**750 W servo motor and drive for machine builders**

**Who and why**
- An automation supplier sells it to builders of packaging, labelling and woodworking machines.
- They want a motor of frame size 80 and its matching cabinet drive as one set.
- Middle price: cost matters, but field failures cost more.

**Performance**
- 2.39 N m continuous up to 3,000 rpm, 7.17 N m peak, 5,000 rpm top speed.
- Shaft load: 392 N across, 20 mm ahead of the mounting face, with 147 N along. Bearings last 15,000 h at 3,000 rpm.
- Angle known within one turn at switch-on, to 17 bits.

**Supply and surroundings**
- 200 to 240 V, single phase.
- Continuous duty in 40 °C air, with the motor on a 250 × 250 × 6 mm plate.
- Motor IP65, lead plugs excepted. Drive IP20, wired and closed.
- The machine's contactor handles emergency stops. No holding brake.

**Must fit**
- Motor face: 70 h7 pilot, 3 mm high; four 6.5 mm holes on a 90 mm circle.
- Shaft: 19 h6, ending 35 mm from the face, 6 × 6 × 25 key, M5 end thread.
- Cabinet wall: two M5 screws, 48 mm apart across and 172 mm in height.
- Existing cables: 44-pin and 15-pin high-density D-sub, six-pin IEEE 1394 shape for the encoder, mini-USB for setup.

**Size and mass**
- Motor: up to 165 mm behind its face and 55 mm above its axis, leads aside.
- Drive: up to 70 wide, 205 high, 200 mm deep.
- Set: up to 5 kg.

**Making**
- 50,000 sets a year.
- The maker builds electric motors and their electronics. Its presses deliver one finished piece a stroke. Final assembly is by hand.

# The design

**What the shaft asks**

750 W at 3,000 rpm is 750 / 314 = 2.39 N m, and three times that in bursts. The side load sits 20 mm ahead of the face. I put the bearing centres 13.5 and 103.7 mm behind it, so the front one carries 392 × 123.7 / 90.2 = 538 N and the rear one 146 N.

The front bearing is a 6004. At 42 mm outside it passes the 44 mm stator bore, so the rotor can go in from the back with both bearings already on it. A 6204 is 47 mm across and would have to be pressed on afterwards, with the rotor already in the housing. The rear bearing is a 6202. Its outer ring is held between a shoulder and a 3 mm steel plate, so it takes thrust both ways and fixes the encoder's gap. The front outer ring slides, and a stock wave washer loads it: squeezed from 4.0 to 1.6 mm at 38 N/mm, it gives 91 N. With the 147 N thrust the rear bearing sees 238 N axially. Its equivalent load is 0.56 × 146 + 1.7 × 238 = 486 N, and a 7.65 kN rating gives a fatigue life of about 21,600 h at 3,000 rpm. The front one lasts longer.

**Iron and copper in an 80 mm square**

I choose ten poles and twelve slots with one coil round each tooth, because short end turns save length. The stator could be twelve hinged segments, wound open and then closed, which packs more copper. But our presses give one piece a stroke. A stack of 104 sheets would take 1,248 strokes as segments and 104 as closed rings. I take the ring and pay for it in the slot: the winding needle needs a 2.2 mm lane, about 20 mm² per slot, beside 30 mm² of copper.

Each coil has 42 turns of 0.67 mm wire, with four coils in series per phase. The magnets are 3.2 mm thick in the middle. With 0.25 mm of glass tape over them, the running gap is 0.55 mm. I assume 0.85 T peak in the gap with warm magnets. At 4 A the torque is then 1.5 × 5.66 × 2 × 168 × 0.933 × 0.85 × 0.052 × 0.0216 = 2.5 N m. Three times the current would give 7.6 N m before saturation; I expect about 7.25. Two rows of magnets, offset by 3°, half a cogging period, smooth the torque.

Heat is the tight point. A phase has 168 turns of 0.14 m, about 1.7 Ω hot, so the copper loses 3 × 4² × 1.7, or about 80 W, at 11 A/mm². I estimate 127 °C in the winding and 108 °C at the housing on the brief's plate. Class F insulation allows 155 °C. A housing at 108 °C burns the hand and needs a warning label.

**A body that seals and carries heat**

A die-cast motor body would need draft. At 1° a side, its bore, 88 mm long, would open by 3 mm, all to be machined away. An extruded 6063 housing has a straight bore and carries the tie-screw holes and outside grooves for nothing. Its corners are cut back so that M6 heads reach the flange. The end pieces have hubs, ribs and recesses, so they are die cast in A380, painted, and then turned. Bare joint faces carry the earth, so the housing must be anodised before it is machined. Four M4 × 100 screws clamp flange, housing and rear shield, with 8.5 mm of thread in the shield.

The stack is 74.1 mm across in a 74 mm bore. With tolerances the shrink fit is 0.04 to 0.16 mm, but the hot aluminium outgrows the steel by 74 × 11e-6 × 88 = 0.07 mm. A loose pair would let go, so the stack is glued in as well.

Sealing takes a lip seal in the pilot, three O-rings with 0.35 mm of squeeze, and a moulded rubber seal under the lead cover. The shaft is C45, which can be hardened under the lip (not yet in the model). Bending at the front bearing is 392 × 33.5 mm = 13 N m, or 17 MPa on 20 mm.

For the angle, a ring-shaped optical encoder would want a disc kept clean of grease and dust. I glue a small magnet into a brass hub on the shaft's end and read it with a sensor on the axis. The hub's face ends 2.2 mm from the board, which leaves room for the chip. A drawn steel cup covers the board.

**A drive no wider than a book**

The power board is 162 × 148 mm at its widest, 240 cm² before its notches. Laid parallel to the cabinet wall, it would have only 70 × 205 mm, 144 cm², even at the brief's limits. So the power and control boards stand parallel to the side. One A380 casting forms the cabinet plate, the boards' frame, the heat sink and the earth tab. The power module and rectifier lie on milled pads on its left. Seven air gaps open on its right, with 5.4 mm of metal between pad and gap.

The mains give about 900 W. Less 750 W at the shaft and 80 W in the copper, at most 70 W is left for the drive. A 40 mm fan moves 11 m³/h in free air, which 70 W warms by 21 K. In the gaps the flow is lower, so I add a thermistor beside the module that trips the drive at 90 °C.

Two 560 µF capacitors smooth the 310 V bus, and a 50 Ω resistor behind vent slots absorbs braking energy. An isolated flyback converter feeds the electronics, and a polycarbonate film lies between most of the live joints and the casting. The control board sits on the casting's other side with its sockets straight behind the front panel.

Front shell, side cover and door are moulded in flame-retardant PC-ABS. At this volume their slides pay for straight sides and vents. The wires reach the terminals through nine notches 4.5 mm wide, too narrow for a finger. Display and keys lie under a smoked polycarbonate lid. Lid and door turn on conical pins, so they snap on and come off if forced.

**Leads, assembly and access**

Both motor leads leave forward from a low box on the encoder cap. A collar on each sheath stops behind the seal and takes the pull. The winding's three tails pass a slot in the rear shield and are crimped to the power lead before the cap closes.

The wound stator is shrunk into the housing. The rotor goes in from the back, led by a mandrel in its M5 thread, with the rear shield already on it. Flange, tie screws, shaft seal, encoder, cap and lead cover follow. In the drive, everything but the display loads into the casting from left and right, then the side cover and the shell, which carries the display, close it. The display's cable is long enough to plug in with the shell off. On the cabinet wall, an open slot in the foot drops over the lower screw, and a trough in the roof takes the upper one's head.

**Against the brief**

- 2.39 N m continuous in 40 °C air: to be tested. The estimate is 2.5 N m, with little thermal margin. The drive's cooling isn't proven: the fan's flow through the gaps must be worked out.
- 7.17 N m peak: to be tested; estimate 7.25 N m.
- 5,000 rpm: to be tested. Warm magnets give about 271 V between phases against 283 V of bus at 200 V mains. Cold ones give nearly a tenth more, so the controller must weaken the field.
- 392 N across: met. The shaft's 17 MPa at the front bearing, trebled for the sharp step there, is about 50 MPa, against some 200 MPa of fatigue strength in C45.
- 147 N along: to be tested. It ends in the bearing plate, which I estimate at 125 MPa once its pillars are tight. DC01 may yield at 140 MPa, too close for an estimate, so the plate needs a stronger steel.
- 15,000 h: to be tested. Fatigue allows about 21,600 h at the rear bearing, but the grease works near 108 °C, so both bearings need a high-temperature one.
- 17-bit angle: to be tested. The board may reach 105 °C and needs chips of the 125 °C grade.
- 200 to 240 V supply: to be tested, above all the inverter and the flyback.
- IP65 and IP20: to be tested. The NBR lead seal hardens near 105 °C and must become FKM; the O-rings must be ordered in FKM too.
- Motor face: met, 70 h7 pilot 3 mm high, four 6.5 mm holes on 90 mm. Shaft: met, 19 h6 to 35 mm, 6 × 6 × 25 key, M5. Cabinet screws: met, 48 by 172 mm. Sockets: met, 44- and 15-pin D-sub, six-pin IEEE 1394, mini-USB.
- Motor size: met, 145 of 165 mm behind the face and 49.5 of 55 mm above the axis.
- Drive size: met, 60 × 183 × 181 mm with the lid, within 70 × 205 × 200.
- Mass: met by estimate, 4.1 of 5 kg.
- 50,000 a year: the processes suit it, but 208 sheets a set take 10.4 million strokes a year, and the press time must be worked out. Price: not costed.

Three more points remain open. The encoder's pillars bend the bearing plate slightly when tightened, since it rests on the bearing ring alone; their torque and the board's tilt have to be worked out. The firmware must hold the charging relay open for about 3 s at switch-on. And with no safe-torque-off input, safe stopping rests on the machine's contactor.

design.py (build123d, millimetres) builds the pieces and their assembly, and ends with product, the parts list, where each made piece names the folder of its shop programs. Its other words: bodies: what moves as one, the first standing still; joins: how the copies of a body hold; joints: a tree, each at 0 in the pose drawn; after: joints that move first; holds_by: the pair that keeps a setting, or hand, or load; cables: drawn only; order: each copy with the way it comes from, and how far; show: about six seconds of the product at work; stands: false if it is held, hung or bolted down; mounted: what a wall, door or bench holds; limbs: a latch, tab or flap that bends as part of its piece; carries: the load of its use; yearly: how many are made in a year; spec: the ratings, loads, sizes and flows of such a product; drives: what moves each axis; tools: tool points with their payload; tolerances: datums, sizes and fits that matter, by piece. Part 1 of 3:

FILE: design.py
"""750 W AC servo set: a motor of frame size 80 and its book-shaped drive."""
import functools
import math

from build123d import *


# ======================================================================= motor: sizes
# Motor pieces: z runs back from the mounting face along the shaft, y is up.
MOTOR_AT, MOTOR_YAW = (-56, -70, 40), 5
FRAME, FRAME_CORNER = 80, 4
FLANGE_T, PILOT_D, PILOT_H = 8, 70, 3  # IEC mounting face: pilot 70 h7, four holes 6.5 on a 90 circle
MOUNT_CIRCLE, MOUNT_HOLE, MOUNT_MOUTH = 90, 6.5, 7.1
DISH_R, DISH_FLOOR, DISH_WALL, SEAL_HUB_R, DISH_STEP_R = 32.5, 2, 3.5, 19.5, 23.5
TIE_AT, TIE_HOLE, TIE_RECESS, TIE_SEAT, TIE_L = (-21.5, 36), 4.5, 7.8, 4.5, 100
HOUSING_END, SHIELD_END, SQUARE_END, CAP_END = 96, 106, 109, 145  # the square ends with the cap's ears
FLAT_HALF, NOOK_R = 25.5, 8.5  # the corners are cut back for the mounting screws
FLUTE_R, FLUTE_DEPTH, FLUTES = 1.5, 1, (9, 13.75, 18.5)
BORE, BORE_STEP, REAR_REGISTER = 74, 73, HOUSING_END - 6  # stator seat, and the shoulder behind the stack
SPIGOT_L, SPIGOT_WALL, SPIGOT_PLAY = 5, 3, 0.03  # alike on flange, shield and cap
O_RING_BORE, O_RING_CORD, GLAND_D, GLAND_W, GLAND_FROM = 71, 1.5, 71.7, 2, 1.5
STOCK, LEAD_IN = 0.5, 0.5  # machining stock on die castings; chamfer at fits
FRONT_BEARING, FRONT_BEARING_AT = (20, 42, 12), 7.5  # 6004: bore, outside, width; it passes the stator on the rotor
REAR_BEARING, REAR_BEARING_AT = (15, 35, 11), 98.2  # 6202
CLAMP_AT = REAR_BEARING_AT + REAR_BEARING[2]  # the rear bearing stands 0.2 proud of its hub, so the plate bears on its outer ring alone
SEAL, SEAL_AT = (20, 32, 5), -2.5
WAVE_OD, WAVE_ID, WAVE_T, WAVE_HIGH, WAVE_FREE = 41.6, 35, 0.5, 2, 4  # stock wave washer for a 6004, with its nominal working height and its free height
WAVE_GAP, WAVE_BAND = 1.6, 0.05  # flange and front outer ring squeeze it to this gap; plus or minus on each turned face that sets the gap
FRONT_HUB_R, REAR_HUB_R, REAR_SHOULDER_D, REAR_HUB_AT, REAR_HUB_END = 24.5, 24, 30, 95.5, 109
WEB_FROM, WEB_TO = 97, 100.5  # the rear shield's wall
WIRE_SLOT, WIRE_SLOT_Y = (17, 4.4), 30.2  # way of the phase wires through that wall
EARTH_AT = (-29, 0)
CAP_D, CAP_WALL, CAP_SCREW_AT = 75, 3, (21.5, 35.5)
CAP_EAR_T, SUNK_HEAD, SUNK_HOLE = SQUARE_END - SHIELD_END, 5.6, 2.8  # seat of an ISO 10642 M2.5 screw
PAD_TOP, PAD_RAMP, BOX_FROM = 38, 3, 115  # the lead cover's seat on the cap
BOX_W, BOX_L, BOX_H, BOX_WALL, GASKET_T = 34, 22, 11.5, 2, 1
BOX_RIDGE, BOX_SLOPE, BOX_FALL, BOX_BLEND, BOX_CORNER, BOX_EDGE = 15, 20, 2.5, 6, 3, 1  # its roof slopes to both sides from a flat ridge, and falls a little to the rear
BOX_SCREW_X, BOX_SCREW_IN, BOX_BOSS, BOX_SEAT, BOX_TAP = 13, 5.5, 3.8, 4.2, 5.2
BOX_SCREWS = [(side * BOX_SCREW_X, BOX_FROM + y) for side in (-1, 1) for y in (BOX_SCREW_IN, BOX_L - BOX_SCREW_IN)]
WINDOW_W, WINDOW_FROM, WINDOW_TO = 16, 123, 134.5  # under the lead cover
LEAD_D, LEAD_X, LEAD_Y, GRIP_L = 6, 5, 43.2, 3.5
LEAD_STOP_D, LEAD_STOP_L = 7.6, 3  # moulded on the end of each sheath, behind the seal; it is wider than the cover's notch
WIRE_D, SPLICE_D, SPLICE_L, SPLICE_AT = 1.8, 3.8, 14, WEB_TO + 2  # they join the winding's three tails to the lead
COLLAR_R, LEAD_HOLE_D, GASKET_SQUEEZE, GRIP_SQUEEZE = 2.4, 5.3, 0.25, 0.4  # the cover stops on four collars; its seal is drawn free
PLATE_W, PLATE_L, PLATE_T, PLATE_CORNER, PLATE_AT = 28, 62, 0.2, 1.5, 57  # rating plate

SHAFT_D, SHAFT_OUT, SHAFT_TAP, SHAFT_TAP_DEPTH = 19, 35, 5, 12  # 19 h6, M5 in the end
SHOULDER_AT, SHOULDER_BREAK = -PILOT_H - 1, 0.15  # a hub stops here, clear of the flange
KEY_W, KEY_L, KEYWAY_DEPTH, KEY_AT, KEY_TURN = 6, 25, 3.5, -20, 190  # DIN 6885 A
KEYWAY_W = KEY_W - 0.03  # 6 P9, the tight seat
COLLAR_D, CORE_SEAT_D, NECK_D, TAIL_D, TAIL_FROM, TAIL_END = 26, 22, 20.5, 8, 111.5, 116.5
CLIP_GROOVE_D, CLIP_GROOVE_W, TAIL_FLAT, TAIL_FLAT_FROM, CENTRE_D = 14.3, 1.1, 0.5, 112.2, 2.5
STACK_AT, STACK_L, SHEET_T = 29, 52, 0.5
STACK_END, SHEETS = STACK_AT + STACK_L, round(STACK_L / SHEET_T)
SLOTS, POLES, SKEW = 12, 10, 3  # the two rows of magnets are offset by half a cogging period
STATOR_BORE, TOOTH_W, SHOE_BACK, YOKE_FACE, SLOT_MOUTH, SHRINK_FIT = 44, 6.4, 23.2, 32.4, 2.6, 0.1  # a hot housing loses most of that fit, so the stack is bonded in as well
CORE_D, KNURL_FIT, MAGNET_T, MAGNET_EDGE, MAGNET_ARC, WRAP_T = 36, 0.05, 3.2, 1.25, 32.5, 0.25
RIB_W, RIB_H = 1, 0.5  # on the rotor's sheets; each magnet lies between two
STACKING_D, STACKING_R, NOTCH_ANGLE = 2, 14.5, 90  # the stacking pins pass two holes in the rotor's sheets and a notch in the stator's, under the phase pads
RING_D, RING_T = 42, 2.5  # balance rings
LINER_T, CUFF, LIP_L = 0.2, 2.5, 1.4  # the liners stand out of both ends of the stack, and reach into the slots' mouths
LANE = SLOT_MOUTH - 2 * LINER_T  # left between the coils for the winding needle, and then filled by a separator
INNER_CHEEK, OUTER_CHEEK, CHEEK_H = (1.1, 9), (1.8, 16), 7.6  # thickness and width of each
SADDLE_H, SADDLE_R, SADDLE_WALL, PEG_D, PEG_L = 3.2, 0.5, 1.2, 1.4, 2
PEG_R, PEG_HOLE = YOKE_FACE + OUTER_CHEEK[0] / 2, PEG_D + 0.2
BOARD_T, BOARD_HOLE, M3_CLEAR = 1.6, 3.2, 3.4
RING_BOARD, RING_BOARD_AT = (45, 71), STACK_END + CHEEK_H
PHASE_PAD_R, PHASE_PADS = 29.8, {"U": 80, "V": 108, "W": 96}  # where the tails meet that board
CLAMP_D, CLAMP_HOLE, CLAMP_T = 52, 28, 3  # bearing plate, on which the encoder's pillars stand
PILLAR_R, PILLAR_ANGLES, PILLAR_TAP, ENCODER_PILLAR, ENCODER_STUD, ENCODER_SPACER = 21, (30, 150, 270), 6.5, 11, 8, 8
HUB_D, HUB_L, HUB_BORE_L, HUB_SCREW_AT, HUB_VENT, HUB_POCKET, SENSOR_MAGNET = 15, 9.5, 5.3, 2.7, 4, 6.05, (6, 2.5)
ENCODER_D, ENCODER_AT, ENCODER_PLUG_Y = 50, CLAMP_AT + CLAMP_T + ENCODER_PILLAR, 19
CUP_D, CUP_T, CUP_DEPTH, CUP_R, CUP_WINDOW = 53, 0.8, 19, 2.4, (10, 5)
CUP_AT = ENCODER_AT + BOARD_T + ENCODER_SPACER

# ======================================================================= drive: sizes
# Drive pieces: the origin is the front left bottom corner; x across, y back, z up.
WIDTH, HEIGHT, DEPTH, SEAM = 60, 183, 177, 74
WALL, FRONT_T, PLASTIC_DRAFT, GAP, EDGE_R = 2, 2.4, 0.5, 0.2, 0.6
ROOT_R, LID_ROOT_R = 1, 0.5  # inside corners of the mouldings
GROOVES, GROOVE_FIRST, GROOVE_PITCH, GROOVE_W, GROOVE_DEPTH = 11, 23, 4.5, 2, 0.5
LID_FROM, LID_PROUD, LID_T, BEZEL_Y, LID_PIVOT = 140.5, 4, 1.5, 2.5, (-0.8, 180.5)
LID_LUG_T, LID_LUG_R, LID_WEB = 4.7, 1.5, (171, 177.3)  # hinge lugs and their gussets
DETENT_AT, DETENT_L, DETENT_T, DETENT_NIB, DETENT_BEND = (LID_PIVOT[0], 147), 13.5, 1.7, 0.7, 4  # two leaves hold the lid shut by its cheeks
DOOR_W, DOOR_FROM, DOOR_TO, DOOR_PIVOT, KNUCKLE_L, KNUCKLE_HOLE, NAIL_NOTCH = 26, 24, 110.5, (2.8, 2.4), 6, 3.5, (1, 12)
NAIL_LIP, THRUST_R, END_PLAY = (1.2, 1), 1.8, 0.05  # the lip that a nail hooks behind; the collar that the door stands on
PIVOT_D, PIVOT_L, PIVOT_CONE, PIVOT_HOLE = 2.5, 1, 40, 2.2  # cones: lid and door bow to snap on, and come off unbroken if forced
CATCH_X, CATCH_T, KEEPER_Y, CATCH_BARB, CATCH_BEND = (9, 19), 1.3, 10.4, 0.8, 6  # the door's snap catch
CATCH_HOLD, CATCH_LEAD = 40, 25  # the angles of its two ramps
DOOR_RECESS, WIRE_GAP, WIRE_NOTCH = 6.1, 13, 4.5  # the wires reach the terminals from the left, through a comb that keeps fingers out
TAB_W, TAB_H, TAB_T, TAB_GAP, EARTH_SCREWS = 25, 15, 6, 0.3, [(6.5, 8), (18.5, 8)]
SOCKET_X, WINDOW_ACROSS, SOCKET_FACE = 46.1, 17.4, 5.2
DSUB_44, DSUB_15 = (96.3, 47.04, 38.4), (46.4, 24.99, 16.3)  # IEC 60807 shells B and E: height, post pitch, nose length
DSUB_PEGS = [(SOCKET_FACE + 4.94, z + side * pitch / 2) for z, pitch, _ in (DSUB_44, DSUB_15) for side in (-1, 1)]
FIREWIRE_Z, USB_Z, USB_FACE = 20.3, 131.7, 0.5
USB_TONGUE, USB_TONGUE_Y = (USB_Z - 6.3, USB_Z + 6.3), USB_FACE + 1  # the board reaches into the front wall with that socket
SHELL_SCREW, SHELL_TAB, LUGS = (72.5, 92), (2.7, 24), (21.5, 161.8)
DIGITS_Z, DIGITS, KEYS_Z, KEY_PITCH = 167, (46, 14, 7), 149.5, 11  # under the lid
DISPLAY_BOARD, DISPLAY_Z, DISPLAY_Y, DISPLAY_SCREWS = (52, 34), 161.5, 10.5, (8.5, 51.5)
DISPLAY_SCREW_Z = 156.3
VENTS, VENT_W, VENT_PITCH = 8, 2.4, 6  # in top and bottom

PARTING, BASE_T, CAST_WALL, CAST_DRAFT, CORE_DRAFT, SHUT_DRAFT = 33.4, 4, 2.5, 1, 1.5, 3.5
ROOT, ROOM_END = PARTING + BASE_T, WIDTH - CAST_WALL
FINS, FIN_GAP, FIN_PITCH, FIRST_GAP, FINS_FROM, FIN_ROOT = 7, 4.9, 6.6, 79, 26.5, ROOT + 1
FIN_TOPS = [(121, 176.6), (107, 177), (94, 178.2), (SEAM + 0.1, 182)]
EAR_Y, EAR_Z, BACK_T = 164, 173.6, 4
FIXING_HOLE, FIXING_TOP, FIXING_FOOT = 5.5, (54.5, 177.5), (6.5, 5.5)  # M5 cabinet screws, 172 apart in height
TROUGH_R, TROUGH_L, EAR_SEAT = 5.6, 26, EAR_Y + 0.3  # in the roof, for the upper one's head and washer
SLOT_ROWS, SLOT_FIRST, SLOT_PITCH, SLOT_SIZE = (136, 152.3, 168.6), 125.5, 6.3, (2.4, 6.5)
ROOM_FROM, PARTITION_Z = 123.3, 97.5  # rooms of the capacitors and the resistor
AIR_IN, AIR_OUT_W = (17, 24.3), 18  # a fifth of the fan's air passes the capacitors, then the resistor, and leaves by the vent slots
NICHE = (129, 12)  # long enough for a screwdriver to reach the lower cabinet screw at 12 degrees
FAN_S, FAN_T, FAN_AT = 40, 10, (37.2, 98, 3.25)
INLETS, INLET_W, INLET_PITCH = 5, 5.2, 7  # under the fan
POWER_X, CONTROL_X, PILLAR_L = 24.4, ROOT + 15 + BOARD_T, 15  # the boards' undersides
LEAD_NOTCH = (165, 110)  # the resistor's leads slip in from the board's edge with their plug on
POWER_OUTLINE = [(8, 20), (170, 20), (170, 106), (161, 106), (161, 114), (170, 114), (170, 168), (26, 168), (26, 138), (8, 138)]
POWER_SCREWS = [(23, 24.5), (23, 124), (68, 162), (116, 33), (116, 162), (165, PARTITION_Z)]
CONTROL_OUTLINE = [(SOCKET_FACE, 5), (66, 5), (66, 143), (7.5, 143), (7.5, 140), (SOCKET_FACE, USB_TONGUE[1]),
                   (USB_TONGUE_Y, USB_TONGUE[1]), (USB_TONGUE_Y, USB_TONGUE[0]), (3, USB_TONGUE[0]), (SOCKET_FACE, 123.2)]
PILLARS = [(y, z) for y in (23, 60) for z in (10, 138)]
SHARED_POST, COVER_POSTS = (68, 173.5), [(68, 9.5), (121.6, 9.5), (152, 176.5)]
PAD_X, MODULE_FIXING = 33, (FIRST_GAP + 3 * FIN_PITCH, 62)
MODULE_T, MODULE_PITCH, MODULE_SLOT, SLOTS_OFF = 5.4, 39.3, 3.5, (0.85, -0.1)  # SDIP-25L: its screw slots lie off the middle of its pins
MODULE_AT = (MODULE_FIXING[0] - SLOTS_OFF[0], MODULE_FIXING[1] - SLOTS_OFF[1])
SENSOR_AT, SENSOR_X, LUG_T, LUG_L = (69, 50), ROOT + 3, 0.5, 13  # the heat sink's thermistor, on a boss next to the module
RECTIFIER_AT = (FIRST_GAP + 2 * FIN_PITCH, 112)
PADS = [(MODULE_AT, (22, 48)), (RECTIFIER_AT, (23, 20))]
CAPACITORS, CAPACITOR = [(147, 37.6), (147, 74.4)], (35, 30)  # 3 or more from the casting all round
RESISTOR_X, RESISTOR_AT, RESISTOR_PITCH, RESISTOR_W, RESISTOR_H = 51, (SLOT_FIRST + 3.5 * SLOT_PITCH, 133.5), 54, 44, 14
POLE_PITCH, STRIP_AT = 8.25, (17, 67)  # terminal strip
TERMINALS = ["L", "N", "P+", "D", "C", "U", "V", "W", "PE"]  # from the top down
POWER_HEADER, CONTROL_HEADER, PANEL_HEADER = (44, 153), (44, 112), (41.5, 134.4)  # flat cables; the last opens upward at the board's edge
DISPLAY_HEADER = (-8.5, 2.5)  # on the back of the display board
RESISTOR_PLUG, FAN_PLUG, SENSOR_PLUG = (28, STRIP_AT[1] + POLE_PITCH / 2), (150, 162), (58.5, 70)
FUSE_AT, TRANSFORMER_AT = (43.25, 116), (152, 131.5)  # the flyback's transformer stands astride the board's barrier
BOBBIN, BOBBIN_PITCH, BOBBIN_ROWS, FERRITE = (22, 25, 16), 3.81, 20.32, (20, 20, 5.7)  # EF20, lying, with places for ten pins
SHEET_INSULATION = 0.4
WASHER_M3, WASHER_M4 = (3.2, 6, 0.4), (4.3, 8, 0.5)  # under the earth screws: bore, outside, thickness

UP, DOWN = (Align.CENTER, Align.CENTER, Align.MIN), (Align.CENTER, Align.CENTER, Align.MAX)
CORNER = (Align.MIN, Align.MIN, Align.MIN)


# ======================================================================= helpers
def turned(*section):
    """A solid of revolution about z, from its corners: (radius, z), or (radius, z, blend)."""
    with BuildPart() as solid:
        with BuildSketch(Plane.XZ) as half:
            Polygon(*[corner[:2] for corner in section], align=None)
            for r, z, blend in [corner for corner in section if len(corner) == 3]:
                fillet(half.vertices().sort_by_distance((r, z, 0))[0], blend)
        revolve(axis=Axis.Z)
    return solid.part


def block(x0, x1, y0, y1, z0, z1):
    return Solid.make_box(x1 - x0, y1 - y0, z1 - z0, Plane((x0, y0, z0)))


def polar(radius, angle):
    return radius * math.cos(math.radians(angle)), radius * math.sin(math.radians(angle))


def pinwheel(point):
    x, y = point
    return [(x, y), (-y, x), (-x, -y), (y, -x)]


def lean(depth, draft):
    """How far a drafted wall moves in over its depth."""
    return depth * math.tan(math.radians(draft))


def drafted(sketch, way, angle, blend=0):
    """The faces of a sketch drawn out by the vector way, with walls that lean in by the angle and a blend round the far end."""
    solids = []
    for face in sketch.faces():
        prism, root = Solid.extrude(face, way), Plane(face.center(), z_dir=way)
        prism = prism.draft([f for f in prism.faces() if abs(f.normal_at().dot(root.z_dir)) < 0.5], root, angle)
        solids.append(prism.fillet(blend, prism.faces().sort_by(Axis(root.origin, way))[-1].edges()) if blend else prism)
    return solids


def side_plane(x):
    """Seen from the right: sketch x is the drive's y, sketch y its z."""
    return Plane.YZ.offset(x)


def front_plane(y):
    """Seen from the front: sketch x is the drive's x, sketch y its z."""
    return Plane.XZ.offset(-y)


# ======================================================================= motor: frame
def body_outline():
    """The square of housing and rear shield, with its corners cut back."""
    with BuildSketch() as outline:
        Rectangle(FRAME, FRAME)
        with Locations(*pinwheel((FLAT_HALF + 15, FLAT_HALF + 15))):
            RectangleRounded(30, 30, NOOK_R, mode=Mode.SUBTRACT)
        fillet([v for v in outline.vertices() if max(abs(v.X), abs(v.Y)) > FRAME / 2 - 0.01], 1.5)
    return outline.sketch


def spigot_cut(face, way):
    """What the lathe takes off round a spigot that stands on the face at z = face and points along way."""
    r, floor = (BORE - SPIGOT_PLAY) / 2, GLAND_D / 2
    section = [(FRAME, 0), (r, 0), (r, GLAND_FROM), (floor, GLAND_FROM), (floor, GLAND_FROM + GLAND_W), (r, GLAND_FROM + GLAND_W),
               (r, SPIGOT_L - LEAD_IN), (r - LEAD_IN, SPIGOT_L), (r - LEAD_IN, SPIGOT_L + 1), (FRAME, SPIGOT_L + 1)]
    return turned(*[(radius, face + way * z) for radius, z in section])


FLANGE_PARTING, FRONT_HUB_END = FLANGE_T + STOCK, FRONT_BEARING_AT + FRONT_BEARING[2] + 0.5
WAVE_SEAT, SEAL_FLOOR = FRONT_BEARING_AT - WAVE_GAP, SEAL_AT + SEAL[2]
SPIGOT_IN, SPIGOT_CAST = BORE / 2 - SPIGOT_WALL, BORE / 2 + STOCK


@functools.cache
def flange_casting():
    seat, pilot, seal, back = FRONT_BEARING[1] / 2 - STOCK, PILOT_D / 2 + STOCK, SEAL[1] / 2 - STOCK, DISH_FLOOR + DISH_WALL
    with BuildPart() as casting:
        with BuildSketch(Plane.XY.offset(FLANGE_PARTING)):
            RectangleRounded(FRAME, FRAME, FRAME_CORNER)
        extrude(amount=-(FLANGE_T + 2 * STOCK), taper=1.5)
        Cylinder(PILOT_D / 2 - 0.5, 40, mode=Mode.SUBTRACT)
        add(turned((seal, -PILOT_H), (SEAL_HUB_R, -PILOT_H, 0.5), (SEAL_HUB_R + 0.3, 0, 0.8), (DISH_STEP_R, 0, 0.5), (DISH_STEP_R + 0.3, DISH_FLOOR, 0.8),
                   (DISH_R - 0.3, DISH_FLOOR, 1.5), (DISH_R, -PILOT_H), (pilot - 0.1, -PILOT_H), (pilot, -STOCK),
                   (SPIGOT_CAST + 0.2, FLANGE_PARTING - 1), (SPIGOT_CAST + 0.2, FLANGE_PARTING), (SPIGOT_CAST, FLANGE_T + SPIGOT_L), (SPIGOT_IN, FLANGE_T + SPIGOT_L),
                   (SPIGOT_IN - 0.45, back, 1.5), (FRONT_HUB_R + 0.65, back, 1.5), (FRONT_HUB_R, FRONT_HUB_END), (seat + 0.3, FRONT_HUB_END),
                   (seat - 0.3, WAVE_SEAT + STOCK, 0.8), (12.2, WAVE_SEAT + STOCK), (12, SEAL_FLOOR - STOCK), (seal - 0.3, SEAL_FLOOR - STOCK, 0.8)))
        with BuildSketch(Plane.XY.offset(DISH_FLOOR + 0.5)):  # four ribs in the dish
            with PolarLocations((SEAL_HUB_R + DISH_R) / 2, 4, 45):
                Rectangle(DISH_R - SEAL_HUB_R + 2, 2.8)
        extrude(amount=-3.3, taper=6)
        with BuildSketch(Plane.XY.offset(back - 0.5)):  # six ribs behind
            with PolarLocations((FRONT_HUB_R + SPIGOT_IN) / 2, 6):
                Rectangle(SPIGOT_IN - FRONT_HUB_R + 2, 3)
        extrude(amount=7, taper=3)
        for turn in range(0, 360, 90):  # recesses of the tie screws, open to the edge
            with BuildSketch(Plane.XY.offset(-1).rotated((0, 0, turn))):
                with Locations((TIE_AT[0], TIE_AT[1] + 5)):
                    SlotCenterToCenter(10, TIE_RECESS + 0.4, rotation=90)
            extrude(amount=TIE_SEAT + 1, taper=2, mode=Mode.SUBTRACT)
    return casting.part


def make_front_flange():
    seat, seal = FRONT_BEARING[1] / 2, SEAL[1] / 2
    with BuildPart() as flange:
        add(flange_casting())
        add(spigot_cut(FLANGE_T, 1), mode=Mode.SUBTRACT)
        add(turned((FRAME, 0), (PILOT_D / 2, 0), (PILOT_D / 2, LEAD_IN - PILOT_H), (PILOT_D / 2 - LEAD_IN, -PILOT_H), (FRAME, -PILOT_H)), mode=Mode.SUBTRACT)
        add(turned((0, WAVE_SEAT), (seat, WAVE_SEAT), (seat, FRONT_HUB_END - LEAD_IN), (seat + LEAD_IN, FRONT_HUB_END), (0, FRONT_HUB_END)), mode=Mode.SUBTRACT)
        add(turned((0, -PILOT_H), (seal + LEAD_IN, -PILOT_H), (seal, LEAD_IN - PILOT_H), (seal, SEAL_FLOOR), (0, SEAL_FLOOR)), mode=Mode.SUBTRACT)
        with Locations(-Plane.XY), PolarLocations(MOUNT_CIRCLE / 2, 4, 45):
            CounterSinkHole(MOUNT_HOLE / 2, MOUNT_MOUTH / 2, counter_sink_angle=90)
        with Locations(*pinwheel(TIE_AT)):
            Hole(TIE_HOLE / 2)
    return flange.part


def housing_section(bore):
    with BuildSketch() as section:
        add(body_outline())
        out = FRAME / 2 + FLUTE_R - FLUTE_DEPTH
        with Locations(*[(a * out, b * f) for a in (-1, 1) for b in (-1, 1) for f in FLUTES],
                       *[(b * f, a * out) for a in (-1, 1) for b in (-1, 1) for f in FLUTES[2:]]):
            Circle(FLUTE_R, mode=Mode.SUBTRACT)
        with Locations(*pinwheel(TIE_AT)):
            Circle(TIE_HOLE / 2, mode=Mode.SUBTRACT)
        Circle(bore / 2, mode=Mode.SUBTRACT)
    return section.sketch


def make_housing():
    r = BORE / 2
    with BuildPart() as housing:
        with BuildSketch(Plane.XY.offset(FLANGE_T)):
            add(housing_section(BORE_STEP))
        extrude(amount=HOUSING_END - FLANGE_T)
        add(turned((0, FLANGE_T), (r + LEAD_IN, FLANGE_T), (r, FLANGE_T + LEAD_IN), (r, STACK_END), (0, STACK_END)), mode=Mode.SUBTRACT)
        add(turned((0, REAR_REGISTER), (r, REAR_REGISTER), (r, HOUSING_END - LEAD_IN), (r + LEAD_IN, HOUSING_END), (0, HOUSING_END)), mode=Mode.SUBTRACT)
    return housing.part


SHIELD_PARTING = HOUSING_END - STOCK
PILLAR_POINTS = [polar(PILLAR_R, a) for a in PILLAR_ANGLES]


def shield_pins():
    """Core pins from the front: leads for the tie screws' threads, and hollows ahead of the cap screws' threads."""
    pins = [(p, 3.1, 7) for p in pinwheel(TIE_AT)] + [(p, 4, 4) for p in pinwheel(CAP_SCREW_AT)]
    return [Solid.make_cone(d / 2, d / 2 - lean(depth, 2), depth, Plane((*p, SHIELD_PARTING))) for p, d, depth in pins]


@functools.cache
def shield_casting():
    seat, recess, nose, end = REAR_BEARING[1] / 2 - STOCK, BORE / 2 - STOCK, HOUSING_END - SPIGOT_L, SHIELD_END + STOCK
    with BuildPart() as casting:
        with BuildSketch(Plane.XY.offset(SHIELD_PARTING)):
            add(body_outline())
        extrude(amount=end - SHIELD_PARTING, taper=1)
        with Locations((0, 0, HOUSING_END)):
            Cylinder(SPIGOT_CAST - 0.3, 40, mode=Mode.SUBTRACT)
        add(turned((REAR_SHOULDER_D / 2, REAR_HUB_AT), (seat + 4, REAR_HUB_AT), (seat + 6, WEB_FROM, 1.5), (SPIGOT_IN - 0.4, WEB_FROM, 1.5), (SPIGOT_IN, nose),
                   (SPIGOT_CAST, nose), (SPIGOT_CAST + 0.2, SHIELD_PARTING), (SPIGOT_CAST + 0.2, end), (recess + 0.1, end), (recess - 0.2, WEB_TO),
                   (REAR_HUB_R + 0.35, WEB_TO, 1.5), (REAR_HUB_R, REAR_HUB_END + STOCK), (seat + 0.2, REAR_HUB_END + STOCK),
                   (seat - 0.2, REAR_BEARING_AT + STOCK, 0.8), (REAR_SHOULDER_D / 2 + 0.2, REAR_BEARING_AT + STOCK)))
        add(shield_pins(), mode=Mode.SUBTRACT)
        with BuildSketch(Plane.XY.offset(WEB_TO + 1)):
            with Locations((0, WIRE_SLOT_Y)):
                SlotOverall(WIRE_SLOT[0] + 0.5, WIRE_SLOT[1] + 0.5)
        extrude(amount=WEB_FROM - WEB_TO - 1.5, taper=3, mode=Mode.SUBTRACT)
        with Locations((*EARTH_AT, WEB_FROM - 0.75)):  # boss of the earth screw
            Cone(3, 3.2, 2.5)
    return casting.part


def make_rear_shield():
    seat, r = REAR_BEARING[1] / 2, BORE / 2
    with BuildPart() as shield:
        add(shield_casting())
        add(spigot_cut(HOUSING_END, -1), mode=Mode.SUBTRACT)
        add([turned((inner, z), (FRAME, z), (FRAME, z + 1), (inner, z + 1)) for inner, z in ((SPIGOT_IN, SHIELD_END), (0, REAR_HUB_END))], mode=Mode.SUBTRACT)
        add(turned((0, REAR_BEARING_AT), (seat, REAR_BEARING_AT), (seat, REAR_HUB_END - LEAD_IN), (seat + LEAD_IN, REAR_HUB_END), (0, REAR_HUB_END)), mode=Mode.SUBTRACT)
        add(turned((r - 2, WEB_TO + 0.2), (r, WEB_TO + 0.2), (r, SHIELD_END - LEAD_IN), (r + LEAD_IN, SHIELD_END), (r - 2, SHIELD_END)), mode=Mode.SUBTRACT)
        with Locations(*[(*p, HOUSING_END) for p in pinwheel(TIE_AT)]):
            Cylinder(2, 30, mode=Mode.SUBTRACT)  # M4
        with Locations(*[(*p, HOUSING_END) for p in pinwheel(CAP_SCREW_AT)]):
            Cylinder(1.25, 30, mode=Mode.SUBTRACT)  # M2.5
        with Locations((*EARTH_AT, HOUSING_END)):
            Cylinder(1.5, 30, mode=Mode.SUBTRACT)  # M3
        with Locations(*[(*p, REAR_HUB_END) for p in PILLAR_POINTS]):
            Cylinder(1.5, PILLAR_TAP, align=DOWN, mode=Mode.SUBTRACT)  # M3
    return shield.part


CAP_PARTING = SHIELD_END - STOCK


def lead_window():
    with BuildPart() as window:
        with BuildSketch(Plane.XZ.offset(-PAD_TOP - 1)):
            with Locations((0, (WINDOW_FROM + WINDOW_TO) / 2)):
                RectangleRounded(WINDOW_W + 0.6, WINDOW_TO - WINDOW_FROM + 0.6, 2.5)
        extrude(amount=11, taper=3)
    return window.part


def cap_room():
    return turned((0, SHIELD_END - SPIGOT_L), (SPIGOT_IN + 0.2, SHIELD_END - SPIGOT_L), (SPIGOT_IN - 0.7, CAP_END - CAP_WALL, 2), (0, CAP_END - CAP_WALL))


@functools.cache
def cap_casting():
    with BuildPart() as casting:
        with BuildSketch(Plane.XY.offset(CAP_PARTING)):
            Circle(CAP_D / 2 + 0.2)
        extrude(amount=CAP_END - CAP_PARTING, taper=1.2)
        fillet(casting.edges().sort_by(Axis.Z)[-1], 4)
        with BuildSketch(Plane.XY.offset(CAP_PARTING)):
            add(body_outline())
        extrude(amount=CAP_EAR_T + STOCK, taper=1)
        with BuildSketch(Plane.XY.offset(SQUARE_END)):  # pad of the lead cover
            with Locations((0, PAD_TOP - 3)):
                Rectangle(BOX_W + 1.2, 10)
        extrude(amount=BOX_FROM + BOX_L + 0.3 - SQUARE_END, taper=1)
        with BuildSketch(Plane.YZ):  # a ramp leads down to it from the square
            Polygon((FRAME / 2 - 0.5, SQUARE_END), (FRAME, SQUARE_END), (FRAME, CAP_END), (PAD_TOP, CAP_END), (PAD_TOP, SQUARE_END + PAD_RAMP), align=None)
        extrude(amount=BOX_W, both=True, mode=Mode.SUBTRACT)
        add(turned((0, SHIELD_END - SPIGOT_L), (SPIGOT_CAST, SHIELD_END - SPIGOT_L), (SPIGOT_CAST + 0.15, CAP_PARTING), (0, CAP_PARTING)))
        add(lead_window(), mode=Mode.SUBTRACT)
        add(cap_room(), mode=Mode.SUBTRACT)
    return casting.part


def make_encoder_cap():
    with BuildPart() as cap:
        add(cap_casting())
        add(spigot_cut(SHIELD_END, -1), mode=Mode.SUBTRACT)
        with Locations(*[(*p, SQUARE_END) for p in pinwheel(CAP_SCREW_AT)]):
            CounterSinkHole(SUNK_HOLE / 2, SUNK_HEAD / 2, CAP_EAR_T, counter_sink_angle=90)
        with Locations(*[Location((x, PAD_TOP, z), (-90, 0, 0)) for x, z in BOX_SCREWS]):
            Cylinder(1.25, BOX_TAP, align=DOWN, mode=Mode.SUBTRACT)  # M2.5
    return cap.part


# Lead cover and seal: z is up from the cap's pad, y runs back from the box's front.
BOX_POINTS = [(-x, z - BOX_FROM) for x, z in BOX_SCREWS]
LEAD_HEIGHT, BOX_ROOM_W = LEAD_Y - PAD_TOP, 2 * (BOX_SCREW_X - BOX_BOSS)


def under_roof(plan, draft, inset):
    """The plan drawn up from the seal to the cover's roof, or to the inset below it, with a blend round the top."""
    top, ridge = BOX_H - inset, BOX_RIDGE - 2 * lean(inset, BOX_SLOPE / 2)
    with BuildPart() as form:
        add(drafted(plan, (0, 0, BOX_H), draft))
        with BuildSketch(Plane.XZ) as gable:
            Trapezoid(ridge + 2 * top / lean(1, BOX_SLOPE), top, BOX_SLOPE, align=(Align.CENTER, Align.MIN))
            fillet(gable.vertices().group_by(Axis.Y)[-1], BOX_BLEND - inset)
        extrude(amount=BOX_L + 1, dir=(0, *polar(1, -BOX_FALL)), mode=Mode.INTERSECT)
        roof = [edge for face in form.faces() if face.normal_at().Z > 0.5 for edge in face.edges()]
        fillet([edge for edge in roof if roof.count(edge) == 1], BOX_EDGE)
    return form.part


def lead_cover_outside():
    with BuildSketch(Plane.XY.offset(GASKET_T)) as plan:
        with Locations((0, BOX_L / 2)):
            RectangleRounded(BOX_W, BOX_L, BOX_CORNER)
    return under_roof(plan.sketch, 1.5, 0)


def lead_cover_room():
    with BuildSketch(Plane.XY.offset(GASKET_T)) as plan:  # the screws' bosses fill the corners
        with Locations((0, BOX_L / 2)):
            Rectangle(BOX_ROOM_W, BOX_L - 2 * BOX_WALL)
            Rectangle(BOX_W - 2 * BOX_WALL, BOX_L - 2 * (BOX_SCREW_IN + BOX_BOSS))
        fillet(plan.vertices().filter_by(lambda v: abs(v.X) < BOX_SCREW_X and BOX_SCREW_IN < v.Y < BOX_L - BOX_SCREW_IN), BOX_CORNER)
        fillet(plan.vertices().filter_by(lambda v: abs(v.X) > BOX_SCREW_X or not BOX_SCREW_IN < v.Y < BOX_L - BOX_SCREW_IN), BOX_EDGE + 0.3)
    with BuildPart() as room:
        add(under_roof(plan.sketch, 1, BOX_WALL))
        with BuildSketch(Plane.XZ.offset(1)):  # notches of the leads
            for x in (-LEAD_X, LEAD_X):
                with Locations((x, LEAD_HEIGHT)):
                    Circle(LEAD_D / 2 + 0.4)
                    Polygon((-3.38, 0.3), (-3.8, GASKET_T - LEAD_HEIGHT), (3.8, GASKET_T - LEAD_HEIGHT), (3.38, 0.3), align=None)
        extrude(amount=-BOX_WALL - BOX_EDGE - 1.5)
    return room.part


def lead_cover_pins():
    return [Pos(x, y) * turned((0, 0), (1.4, 0), (1.5, BOX_SEAT), (2.55, BOX_SEAT), (2.7, BOX_H), (0, BOX_H)) for x, y in BOX_POINTS]


def make_lead_cover():
    with BuildPart() as cover:
        add(lead_cover_outside())
        add(lead_cover_room(), mode=Mode.SUBTRACT)
        with Locations(*BOX_POINTS):
            Cone(COLLAR_R, COLLAR_R + 0.05, GASKET_T, align=UP)
        add(lead_cover_pins(), mode=Mode.SUBTRACT)
    return cover.part


def lead_holes():
    return [Solid.make_cylinder(LEAD_HOLE_D / 2, 20, Plane((x, BOX_WALL + GRIP_L + 1, LEAD_HEIGHT), z_dir=(0, -1, 0))) for x in (-LEAD_X, LEAD_X)]


def make_lead_seal():
    with BuildSketch(Plane.XY.offset(GASKET_T)) as grip:  # the block that grips the leads
        with Locations((0, BOX_WALL + GRIP_L / 2)):
            RectangleRounded(BOX_ROOM_W + 2 * GRIP_SQUEEZE, GRIP_L, BOX_EDGE + 0.3)
    with BuildPart() as seal:
        with BuildSketch():
            with Locations((0, BOX_L / 2)):
                RectangleRounded(BOX_W, BOX_L, BOX_CORNER)
            with Locations((0, (WINDOW_FROM + WINDOW_TO) / 2 - BOX_FROM)):
                RectangleRounded(WINDOW_W + 0.6, WINDOW_TO - WINDOW_FROM + 0.6, 2.5, mode=Mode.SUBTRACT)
            with Locations(*BOX_POINTS):
                Circle(COLLAR_R + 0.2, mode=Mode.SUBTRACT)
        extrude(amount=GASKET_T + GASKET_SQUEEZE)
        add(under_roof(grip.sketch, 1, BOX_WALL - GRIP_SQUEEZE))
        add(lead_holes(), mode=Mode.SUBTRACT)
    return seal.part


def make_rating_plate():
    with BuildPart() as plate:
        with BuildSketch():
            RectangleRounded(PLATE_W, PLATE_L, PLATE_CORNER)
        extrude(amount=PLATE_T)
    return plate.part


# ======================================================================= motor: stator
SLOT_AXIS = 180 / SLOTS  # of the slot next to the tooth on +x


def beside_slot_axis(x, distance):
    """The point at x that lies so far from the slot's axis, on the side of the tooth on +x."""
    return x, lean(x, SLOT_AXIS) - distance / math.cos(math.radians(SLOT_AXIS))


def slot_outline(inset=0, mouth=4):
    """The slot between the tooth on +x and the next one, with so much of its mouth."""
    shoe, yoke, flank = SHOE_BACK + inset, YOKE_FACE - inset, TOOTH_W / 2 + inset
    lip = beside_slot_axis(SHOE_BACK - polar(mouth, SLOT_AXIS)[0], SLOT_MOUTH / 2 - inset)
    side = [lip, beside_slot_axis(shoe, SLOT_MOUTH / 2 - inset), (shoe, flank), (yoke, flank), beside_slot_axis(yoke, 0)]
    c, s = polar(1, 2 * SLOT_AXIS)
    return side + [(c * x + s * y, s * x - c * y) for x, y in side[-2::-1]]


def make_stator_lamination():
    with BuildPart() as lamination:
        with BuildSketch():
            Circle((BORE + SHRINK_FIT) / 2)
            Circle(STATOR_BORE / 2, mode=Mode.SUBTRACT)
            with PolarLocations(0, SLOTS):
                Polygon(*slot_outline(), align=None, mode=Mode.SUBTRACT)
            with Locations(polar(BORE / 2, NOTCH_ANGLE)):
                Circle(STACKING_D / 2, mode=Mode.SUBTRACT)
        extrude(amount=SHEET_T)
    return lamination.part


def make_slot_liner():
    with BuildPart() as liner:
        with BuildSketch():
            Polygon(*slot_outline(0, LIP_L), *slot_outline(LINER_T, LIP_L)[::-1], align=None)
        extrude(amount=STACK_L + 2 * CUFF)
    return liner.part


COIL_FROM, COIL_TO, COIL_IN = SHOE_BACK + LINER_T, YOKE_FACE - LINER_T, TOOTH_W / 2 + LINER_T  # the coil lies on the liner at shoe, yoke and tooth


def make_phase_separator():
    """A hairpin of paper in the lane on +x, whose fold closes the slot's mouth; z = 0 is the middle of the stack."""
    fold, end = (math.hypot(*beside_slot_axis(x, LANE / 2)) for x in (SHOE_BACK - LIP_L, COIL_TO - 0.1))
    with BuildPart() as separator:
        with BuildSketch():
            with Locations((fold, 0)):
                Rectangle(end - fold, LANE, align=(Align.MIN, Align.CENTER))
            with Locations((fold + LINER_T, 0)):
                Rectangle(end - fold, LANE - 2 * LINER_T, align=(Align.MIN, Align.CENTER), mode=Mode.SUBTRACT)
        extrude(amount=STACK_L / 2 + CHEEK_H - 0.6, both=True)
    return separator.part


def saddle_hollow():
    with BuildSketch() as mouth:
        with Locations(((SHOE_BACK + YOKE_FACE) / 2, 0)):
            RectangleRounded(YOKE_FACE - SHOE_BACK - 1, TOOTH_W - 2 * SADDLE_WALL, 0.5)
    return drafted(mouth.sketch, (0, 0, SADDLE_H - SADDLE_WALL), 1)[0]


def make_tooth_insulator():
    """Sits on the end of the tooth on +x, between the cuffs of two liners; z = 0 is the end of the stack."""
    with BuildPart() as insulator:
        with BuildSketch(Plane.YZ.offset(SHOE_BACK - 0.5)) as saddle:
            Trapezoid(TOOTH_W, SADDLE_H, 89.4, align=(Align.CENTER, Align.MIN))
            fillet(saddle.vertices().group_by(Axis.Y)[-1], SADDLE_R)
        extrude(amount=YOKE_FACE - SHOE_BACK + 1)
        with BuildSketch():
            with Locations((SHOE_BACK, 0)):
                Rectangle(*INNER_CHEEK, align=(Align.MAX, Align.CENTER))
            with Locations((YOKE_FACE, 0)):
                Rectangle(*OUTER_CHEEK, align=(Align.MIN, Align.CENTER))
        extrude(amount=CHEEK_H, taper=0.6)
        add(saddle_hollow(), mode=Mode.SUBTRACT)
        with Locations((PEG_R, 0, CHEEK_H)):
            Cylinder(PEG_D / 2, PEG_L, align=UP)
    return insulator.part


def make_coil():  # the turns are drawn as one solid, without their two ends
    """42 turns of 0.67 mm enamelled wire round the tooth on +x, which fill 69 % of the room beside the lane; z = 0 is the middle of the stack."""
    length, bend = STACK_L + 2 * SADDLE_H, SADDLE_R + LINER_T
    with BuildPart() as coil:
        for x in (COIL_FROM, COIL_TO):
            build = beside_slot_axis(x, LANE / 2)[1] - COIL_IN
            with BuildSketch(Plane.YZ.offset(x)):
                RectangleRounded(2 * (COIL_IN + build), length + 2 * build, bend + build)
        loft(ruled=True)
        with BuildSketch(Plane.YZ):
            RectangleRounded(2 * COIL_IN, length, bend)
        extrude(amount=BORE / 2, mode=Mode.SUBTRACT)
    return coil.part


def make_coil_board():
    with BuildPart() as board:
        with BuildSketch():
            Circle(RING_BOARD[1] / 2)
            Circle(RING_BOARD[0] / 2, mode=Mode.SUBTRACT)
            with PolarLocations(PEG_R, SLOTS):
                Circle(PEG_HOLE / 2, mode=Mode.SUBTRACT)
            with Locations(*[polar(PHASE_PAD_R, angle) for angle in PHASE_PADS.values()]):
                Circle(1.25 / 2, mode=Mode.SUBTRACT)
        extrude(amount=BOARD_T)
    return board.part


# ======================================================================= motor: rotor
def shaft_steps():
    """Diameter of each step and where it ends, from the drive end back."""
    return [(SHAFT_D, SHOULDER_AT), (FRONT_BEARING[0], FRONT_BEARING_AT + FRONT_BEARING[2]), (COLLAR_D, STACK_AT - RING_T), (CORE_SEAT_D, STACK_END + RING_T + 1),
            (NECK_D, REAR_BEARING_AT), (REAR_BEARING[0], TAIL_FROM), (TAIL_D - 0.02, TAIL_END)]


def shaft_outline(stock=None):
    """(radius, z) along the shaft; each outer corner has its chamfer. A step may carry stock for grinding."""
    steps, start, points = shaft_steps(), -SHAFT_OUT, []
    for k, (d, end) in enumerate(steps):
        rises, falls = k == 0 or steps[k - 1][0] < d, k == len(steps) - 1 or steps[k + 1][0] < d
        r, lead = d / 2 + (stock[k] if stock else 0), SHOULDER_BREAK if start == SHOULDER_AT else LEAD_IN
        points += [(round(r - lead, 3), start), (r, start + lead)] if rises else [(r, start)]
        points += [(r, end - LEAD_IN), (r - LEAD_IN, end)] if falls else [(r, end)]
        start = end
    return [p for k, p in enumerate(points) if k == 0 or p != points[k - 1]]


def make_shaft():
    with BuildPart() as shaft:
        add(turned((0, SHAFT_TAP_DEPTH - SHAFT_OUT), (SHAFT_TAP / 2, SHAFT_TAP_DEPTH - SHAFT_OUT), (SHAFT_TAP / 2, 0.3 - SHAFT_OUT), (SHAFT_TAP / 2 + 0.3, -SHAFT_OUT),
                   *shaft_outline(), (CENTRE_D / 2, TAIL_END), (0, TAIL_END - CENTRE_D / 2 / math.tan(math.radians(30)))))
        add(turned((CLIP_GROOVE_D / 2, CLAMP_AT), (10, CLAMP_AT), (10, CLAMP_AT + CLIP_GROOVE_W), (CLIP_GROOVE_D / 2, CLAMP_AT + CLIP_GROOVE_W)), mode=Mode.SUBTRACT)
        with BuildSketch(Plane.XZ.offset(KEYWAY_DEPTH - SHAFT_D / 2)):
            with Locations((0, KEY_AT)):
                SlotOverall(KEY_L, KEYWAY_W, rotation=90)
        extrude(amount=-KEY_W, mode=Mode.SUBTRACT)
        add(block(-5, 5, TAIL_D / 2 - TAIL_FLAT, 5, TAIL_FLAT_FROM, TAIL_END), mode=Mode.SUBTRACT)  # flat for the hub's set screw
    return shaft.part


def ring(outside, inside, thickness):
    with BuildPart() as part:
        with BuildSketch():
            Circle(outside / 2)
            Circle(inside / 2, mode=Mode.SUBTRACT)
        extrude(amount=thickness)
    return part.part


STACKING_HOLES = [polar(STACKING_R, SKEW / 2 + turn) for turn in (0, 180)]  # the second pack is turned over on them, which sets the skew


def make_rotor_lamination():
    with BuildPart() as lamination:
        with BuildSketch():
            Circle(CORE_D / 2)
            with PolarLocations(CORE_D / 2, POLES, 180 / POLES):
                Rectangle(2 * RIB_H, RIB_W)
            Circle((CORE_SEAT_D - KNURL_FIT) / 2, mode=Mode.SUBTRACT)
            with Locations(*STACKING_HOLES):
                Circle(STACKING_D / 2, mode=Mode.SUBTRACT)
        extrude(amount=SHEET_T)
    return lamination.part


def make_balance_ring():
    return ring(RING_D, CORE_SEAT_D - KNURL_FIT, RING_T)


def make_rotor_magnet():
    r, half = CORE_D / 2 + 0.02, MAGNET_ARC / 2
    with BuildPart() as magnet:
        with BuildSketch():
            with BuildLine():
                ThreePointArc(polar(r, -half), (r, 0), polar(r, half))
                Line(polar(r, half), polar(r + MAGNET_EDGE, half))
                ThreePointArc(polar(r + MAGNET_EDGE, half), (CORE_D / 2 + MAGNET_T, 0), polar(r + MAGNET_EDGE, -half))
                Line(polar(r + MAGNET_EDGE, -half), polar(r, -half))
            make_face()
        extrude(amount=STACK_L / 2)
    return magnet.part


def make_magnet_wrap():
    return ring(CORE_D + 2 * (MAGNET_T + WRAP_T), CORE_D + 2 * MAGNET_T, STACK_L)


# ======================================================================= motor: encoder
def make_bearing_plate():
    with BuildPart() as plate:
        add(ring(CLAMP_D, CLAMP_HOLE, CLAMP_T))
        with Locations(*PILLAR_POINTS):
            Hole(M3_CLEAR / 2)
    return plate.part

def make_encoder_hub():
    r, pocket, floor = HUB_D / 2, HUB_POCKET / 2, HUB_L - SENSOR_MAGNET[1]
    with BuildPart() as hub:
        add(turned((TAIL_D / 2 + 0.3, 0), (r, 0), (r, HUB_L - LEAD_IN), (r - LEAD_IN, HUB_L), (pocket + 0.3, HUB_L), (pocket, HUB_L - 0.3), (pocket, floor),
                   (HUB_VENT / 2, floor), (HUB_VENT / 2, HUB_BORE_L), (TAIL_D / 2, HUB_BORE_L), (TAIL_D / 2, 0.3)))
        with Locations(Location((0, 0, HUB_SCREW_AT), (-90, 0, 0))):
            Cylinder(1.5, r + 1, align=UP, mode=Mode.SUBTRACT)  # M3
    return hub.part


def make_encoder_board():
    with BuildPart() as board:
        Cylinder(ENCODER_D / 2, BOARD_T, align=UP)
        with Locations(*PILLAR_POINTS):
            Hole(BOARD_HOLE / 2)
    return board.part


def cup_form(grow, depth):
    """The inside of the shield, grown all round; its floor lies at z = 0 and it opens toward -z."""
    with BuildPart() as form:
        with Locations((0, 0, grow)):
            Cylinder(CUP_D / 2 + grow, depth + grow, align=DOWN)
        fillet(form.edges().sort_by(Axis.Z)[-1], CUP_R + grow)
    return form.part


CUP_WINDOW_Z = 0.3 + CUP_WINDOW[1] / 2 - ENCODER_SPACER


def make_encoder_shield():
    with BuildPart() as cup:
        add(cup_form(CUP_T, CUP_DEPTH))
        add(cup_form(0, CUP_DEPTH), mode=Mode.SUBTRACT)
        with Locations(*PILLAR_POINTS):
            Cylinder(M3_CLEAR / 2, 2 * CUP_T + 1, mode=Mode.SUBTRACT)
        with BuildSketch(Plane.XZ):  # window of the encoder's plug
            with Locations((0, CUP_WINDOW_Z)):
                RectangleRounded(*CUP_WINDOW, 1)
        extrude(amount=-CUP_D, mode=Mode.SUBTRACT)
    return cup.part


# ======================================================================= drive: chassis
GAP_CENTRES = [FIRST_GAP + k * FIN_PITCH for k in range(FINS)]
BACK_Y, SHELL_SEAT_X = DEPTH - BACK_T, WIDTH - WALL - 0.05
RESISTOR_SCREWS = [(RESISTOR_AT[0], RESISTOR_AT[1] + s * RESISTOR_PITCH / 2) for s in (-1, 1)]
TONGUE_X, TONGUE_Z = 2 * WALL, (SHARED_POST[1] - 5, SHARED_POST[1] + 5)


def post(at, top, foot, d, draft=CAST_DRAFT):
    """A round boss along x, d across at its top."""
    return Solid.make_cone(d / 2, d / 2 + lean(abs(foot - top), draft), abs(foot - top), Plane((top, *at), z_dir=(foot - top, 0, 0)))


def chassis_block():
    """The outer form of all that lies right of the parting."""
    with BuildSketch(side_plane(PARTING)) as outline:
        Polygon((SEAM + 0.1, 0), (DEPTH + 1, 0), (DEPTH + 1, HEIGHT), (EAR_Y - 0.5, HEIGHT), (EAR_Y - 0.5, EAR_Z), *FIN_TOPS, align=None)
    return drafted(outline.sketch, (WIDTH - PARTING, 0, 0), CAST_DRAFT)[0]


def chassis_gaps():
    """What the right die half reaches in for: the gaps between the fins, the vent slots, and the step beside the earth tab."""
    with BuildSketch(side_plane(WIDTH)) as gaps:
        with Locations(*[(y, FINS_FROM) for y in GAP_CENTRES]):
            RectangleRounded(FIN_GAP, HEIGHT, 1.6, align=(Align.CENTER, Align.MIN))
    with BuildSketch(side_plane(WIDTH)) as slots:
        with Locations(*[(SLOT_FIRST + k * SLOT_PITCH, z) for k in range(7) for z in SLOT_ROWS]):
            RectangleRounded(*SLOT_SIZE, 0.8)
    with BuildSketch(side_plane(ROOT)) as step:
        Polygon((-3, -3), (TAB_T + 3, -3), (TAB_T + 3, 3.3), (2.9, 3.3), (2.9, TAB_H + 3), (-3, TAB_H + 3), align=None)
    with BuildSketch(side_plane(ROOT)) as bounds:  # there the die's halves shut on each other
        with Locations((TAB_T / 2, TAB_H / 2)):
            Rectangle(TAB_T + 3, TAB_H + 3)
    to_tab = (TAB_W - ROOT, 0, 0)
    beside_tab = drafted(step.sketch, to_tab, CAST_DRAFT)[0] & drafted(bounds.sketch, to_tab, SHUT_DRAFT)[0]
    return drafted(gaps.sketch, (FIN_ROOT - WIDTH, 0, 0), CAST_DRAFT, 1) + drafted(slots.sketch, (-CAST_WALL, 0, 0), 3) + [beside_tab]


def chassis_rooms():
    """What the left die half reaches in for: the rooms of fan, capacitors and resistor, the air's ways, and pockets in foot and ear."""
    front, back, floor = FAN_AT[1] - FAN_S / 2 - 0.9, FAN_AT[1] + FAN_S / 2 + 0.9, FAN_AT[2] - lean(ROOM_END - PARTING, CORE_DRAFT)
    ledge, deep, ceiling = FAN_AT[2] + FAN_T + 0.8, ROOM_END - PARTING, FIXING_TOP[1] - TROUGH_R - 1.7
    with BuildSketch(side_plane(PARTING)) as rooms:
        Polygon((ROOM_FROM, floor), (BACK_Y, floor), (BACK_Y, NICHE[1]), (ROOM_FROM, NICHE[1]), align=None)
        Polygon((ROOM_FROM, NICHE[1] + CAST_WALL), (BACK_Y, NICHE[1] + CAST_WALL), (BACK_Y, PARTITION_Z - 1.2), (ROOM_FROM, PARTITION_Z - 1.2), align=None)
        Polygon((ROOM_FROM, PARTITION_Z + 1.2), (BACK_Y, PARTITION_Z + 1.2), (BACK_Y, ceiling), (EAR_SEAT - TROUGH_L - 2, ceiling),
                (EAR_SEAT - TROUGH_L - 7, EAR_Z - 0.2), (ROOM_FROM, EAR_Z - 0.2), align=None)
        fillet(rooms.vertices(), 2)
        Polygon((front, floor), (back, floor), (back, ledge), (back - 2.5, ledge), (back - 2.5, ledge + 2), (back, ledge + 2), (back, FINS_FROM - 1), (front, FINS_FROM - 1),
                (front, ledge + 2), (front + 2.5, ledge + 2), (front + 2.5, ledge), (front, ledge), align=None)
        with Locations(((back + ROOM_FROM) / 2, sum(AIR_IN) / 2)):
            Rectangle(ROOM_FROM - back + 2, AIR_IN[1] - AIR_IN[0])
        with Locations((CAPACITORS[1][0], PARTITION_Z)):
            Rectangle(AIR_OUT_W, 2 * CAST_WALL)
    with BuildSketch(side_plane(PARTING)) as inlet:
        with Locations((FAN_AT[1], 1.5)), GridLocations(INLET_PITCH, 0, INLETS, 1):
            Rectangle(INLET_W, 7)
    with BuildSketch(side_plane(PARTING)) as outlet:  # from the fan into the gaps between the fins
        with Locations((FAN_AT[1], FINS_FROM - 1)):
            Rectangle(FAN_S, 8)
    with BuildSketch(side_plane(PARTING)) as pocket:
        with Locations(((EAR_Y + BACK_Y) / 2 + 1, FIXING_TOP[1] - 0.7)):
            RectangleRounded(6.8, 7, 1.5)
    airways = drafted(inlet.sketch, (deep - 2.5, 0, 0), SHUT_DRAFT) + drafted(outlet.sketch, (deep, 0, 0), SHUT_DRAFT)
    return drafted(rooms.sketch, (deep, 0, 0), CORE_DRAFT) + airways + drafted(pocket.sketch, (15.5, 0, 0), 2)


def fixing_cores():
    """The rear slide's pins: the hole in the ear and the open slot in the foot."""
    with BuildSketch(front_plane(DEPTH)) as hole:
        with Locations(FIXING_TOP):
            Circle(FIXING_HOLE / 2 + lean(DEPTH - EAR_Y, CORE_DRAFT))
    with BuildSketch(front_plane(DEPTH)) as slot:
        with Locations((FIXING_FOOT[0], FIXING_FOOT[1] - 5)):
            SlotCenterToCenter(10, FIXING_HOLE + 0.4, rotation=90)
    return drafted(hole.sketch, (0, EAR_SEAT - DEPTH, 0), CORE_DRAFT) + drafted(slot.sketch, (0, -BACK_T, 0), 3)


def head_trough():
    """What the top slide reaches in for: the trough in the roof, and the upper cabinet screw's seat."""
    high = 30
    with BuildPart() as trough:
        with BuildSketch(front_plane(EAR_SEAT)):
            with Locations(FIXING_TOP):
                Circle(TROUGH_R)
                Trapezoid(2 * (TROUGH_R + lean(high, 3)), high, 87, rotation=180, align=(Align.CENTER, Align.MAX))
        extrude(amount=TROUGH_L)
    return trough.part


@functools.cache
def chassis_casting():
    with BuildSketch(side_plane(PARTING)) as base:
        Polygon((SEAM + 0.1, 0), (DEPTH + 1, 0), (DEPTH + 1, HEIGHT), (SEAM + 0.1, HEIGHT), align=None)
    with BuildSketch(side_plane(PARTING)) as frame:  # it reaches forward to carry the boards
        Polygon((3, 3.2), (SEAM + 1, 3.2), (SEAM + 1, 179.6), (62, 179.6), (62, 143), (17, 143), (17, TAB_H), (3, TAB_H), align=None)
    with BuildSketch(side_plane(ROOT)) as window:
        with Locations((46.5, 74)):
            RectangleRounded(34, 114, 5)
    with BuildSketch(side_plane(PARTING)) as plates:  # rear plate and earth tab
        Polygon((BACK_Y, 0), (DEPTH + 1, 0), (DEPTH + 1, HEIGHT), (BACK_Y, HEIGHT), align=None)
        Polygon((-1, 0), (TAB_T + 0.5, 0), (TAB_T + 0.5, TAB_H), (-1, TAB_H), align=None)
    with BuildSketch(side_plane(ROOT - 1)) as lugs:  # they locate the shell
        with Locations(*[(SEAM - 0.7, z) for z in LUGS]):
            RectangleRounded(5.4, 5.8, 1)
    with BuildSketch(side_plane(PARTING)) as pads:  # of power module and rectifier
        for at, size in PADS:
            with Locations(at):
                RectangleRounded(*size, 2)
    with BuildSketch(side_plane(PARTING)) as rest:  # behind the earth tab, for the tip of the side cover's strip
        Polygon((TAB_T - 1, 3.2), (TAB_T + 4, 3.2), (TAB_T + 4, 5.9), (TAB_T - 1, 5.9), align=None)
    with BuildSketch(side_plane(RESISTOR_X)) as ribs:  # between the vent slots; they take the resistor's heat
        with Locations(*[(SLOT_FIRST + (k + 0.5) * SLOT_PITCH, RESISTOR_AT[1]) for k in range(7)]):
            SlotOverall(RESISTOR_PITCH + 7, 2.2, rotation=90)
    with BuildPart() as casting:
        add(chassis_block())
        add(drafted(base.sketch, (FIN_ROOT - PARTING, 0, 0), CAST_DRAFT) + drafted(frame.sketch, (BASE_T, 0, 0), CAST_DRAFT))
        add(drafted(window.sketch, (-BASE_T, 0, 0), 3), mode=Mode.SUBTRACT)
        add(drafted(plates.sketch, (-PARTING, 0, 0), 0.8) + drafted(rest.sketch, (WALL + 0.6 - PARTING, 0, 0), 0.8))
        add(drafted(lugs.sketch, (WIDTH - ROOT + 1, 0, 0), CAST_DRAFT))
        add([post(SHELL_SCREW, SHELL_SEAT_X, ROOT - 1, 5.6), post(SENSOR_AT, SENSOR_X, ROOT - 1, 7, 3)])
        add(block(SHELL_SEAT_X, WIDTH, SEAM - 1, GAP_CENTRES[0], SHELL_SCREW[1] - SHELL_TAB[1] / 2 - 0.3, SHELL_SCREW[1] + SHELL_TAB[1] / 2 + 0.3), mode=Mode.SUBTRACT)
        add(chassis_rooms() + chassis_gaps(), mode=Mode.SUBTRACT)
        add([post(at, POWER_X, PARTING + 1, 6.4, 2) for at in POWER_SCREWS[:-1]] + [post(POWER_SCREWS[-1], POWER_X, ROOM_END + 1, 6)])
        add([post(at, WALL, PARTING + 1, 5.4) for at in COVER_POSTS[::2]] + [post(COVER_POSTS[1], WALL, ROOM_END + 1, 5.2, 0.8), post(SHARED_POST, TONGUE_X, PARTING + 1, 5.4)])
        add(drafted(ribs.sketch, (ROOM_END + 0.5 - RESISTOR_X, 0, 0), -2))
        add([post(at, RESISTOR_X, ROOM_END + 1, 6.4, 2) for at in RESISTOR_SCREWS])
        add(drafted(pads.sketch, (PAD_X - STOCK - PARTING, 0, 0), 10))
        add(block(-1, WIDTH + 1, 0, DEPTH, -1, HEIGHT + 1), mode=Mode.INTERSECT)  # slides form the tab's face and the back
        add([*fixing_cores(), head_trough()], mode=Mode.SUBTRACT)
    return casting.part


MODULE_SCREWS = [(MODULE_FIXING[0], MODULE_FIXING[1] + s * MODULE_PITCH / 2) for s in (-1, 1)] + [RECTIFIER_AT]
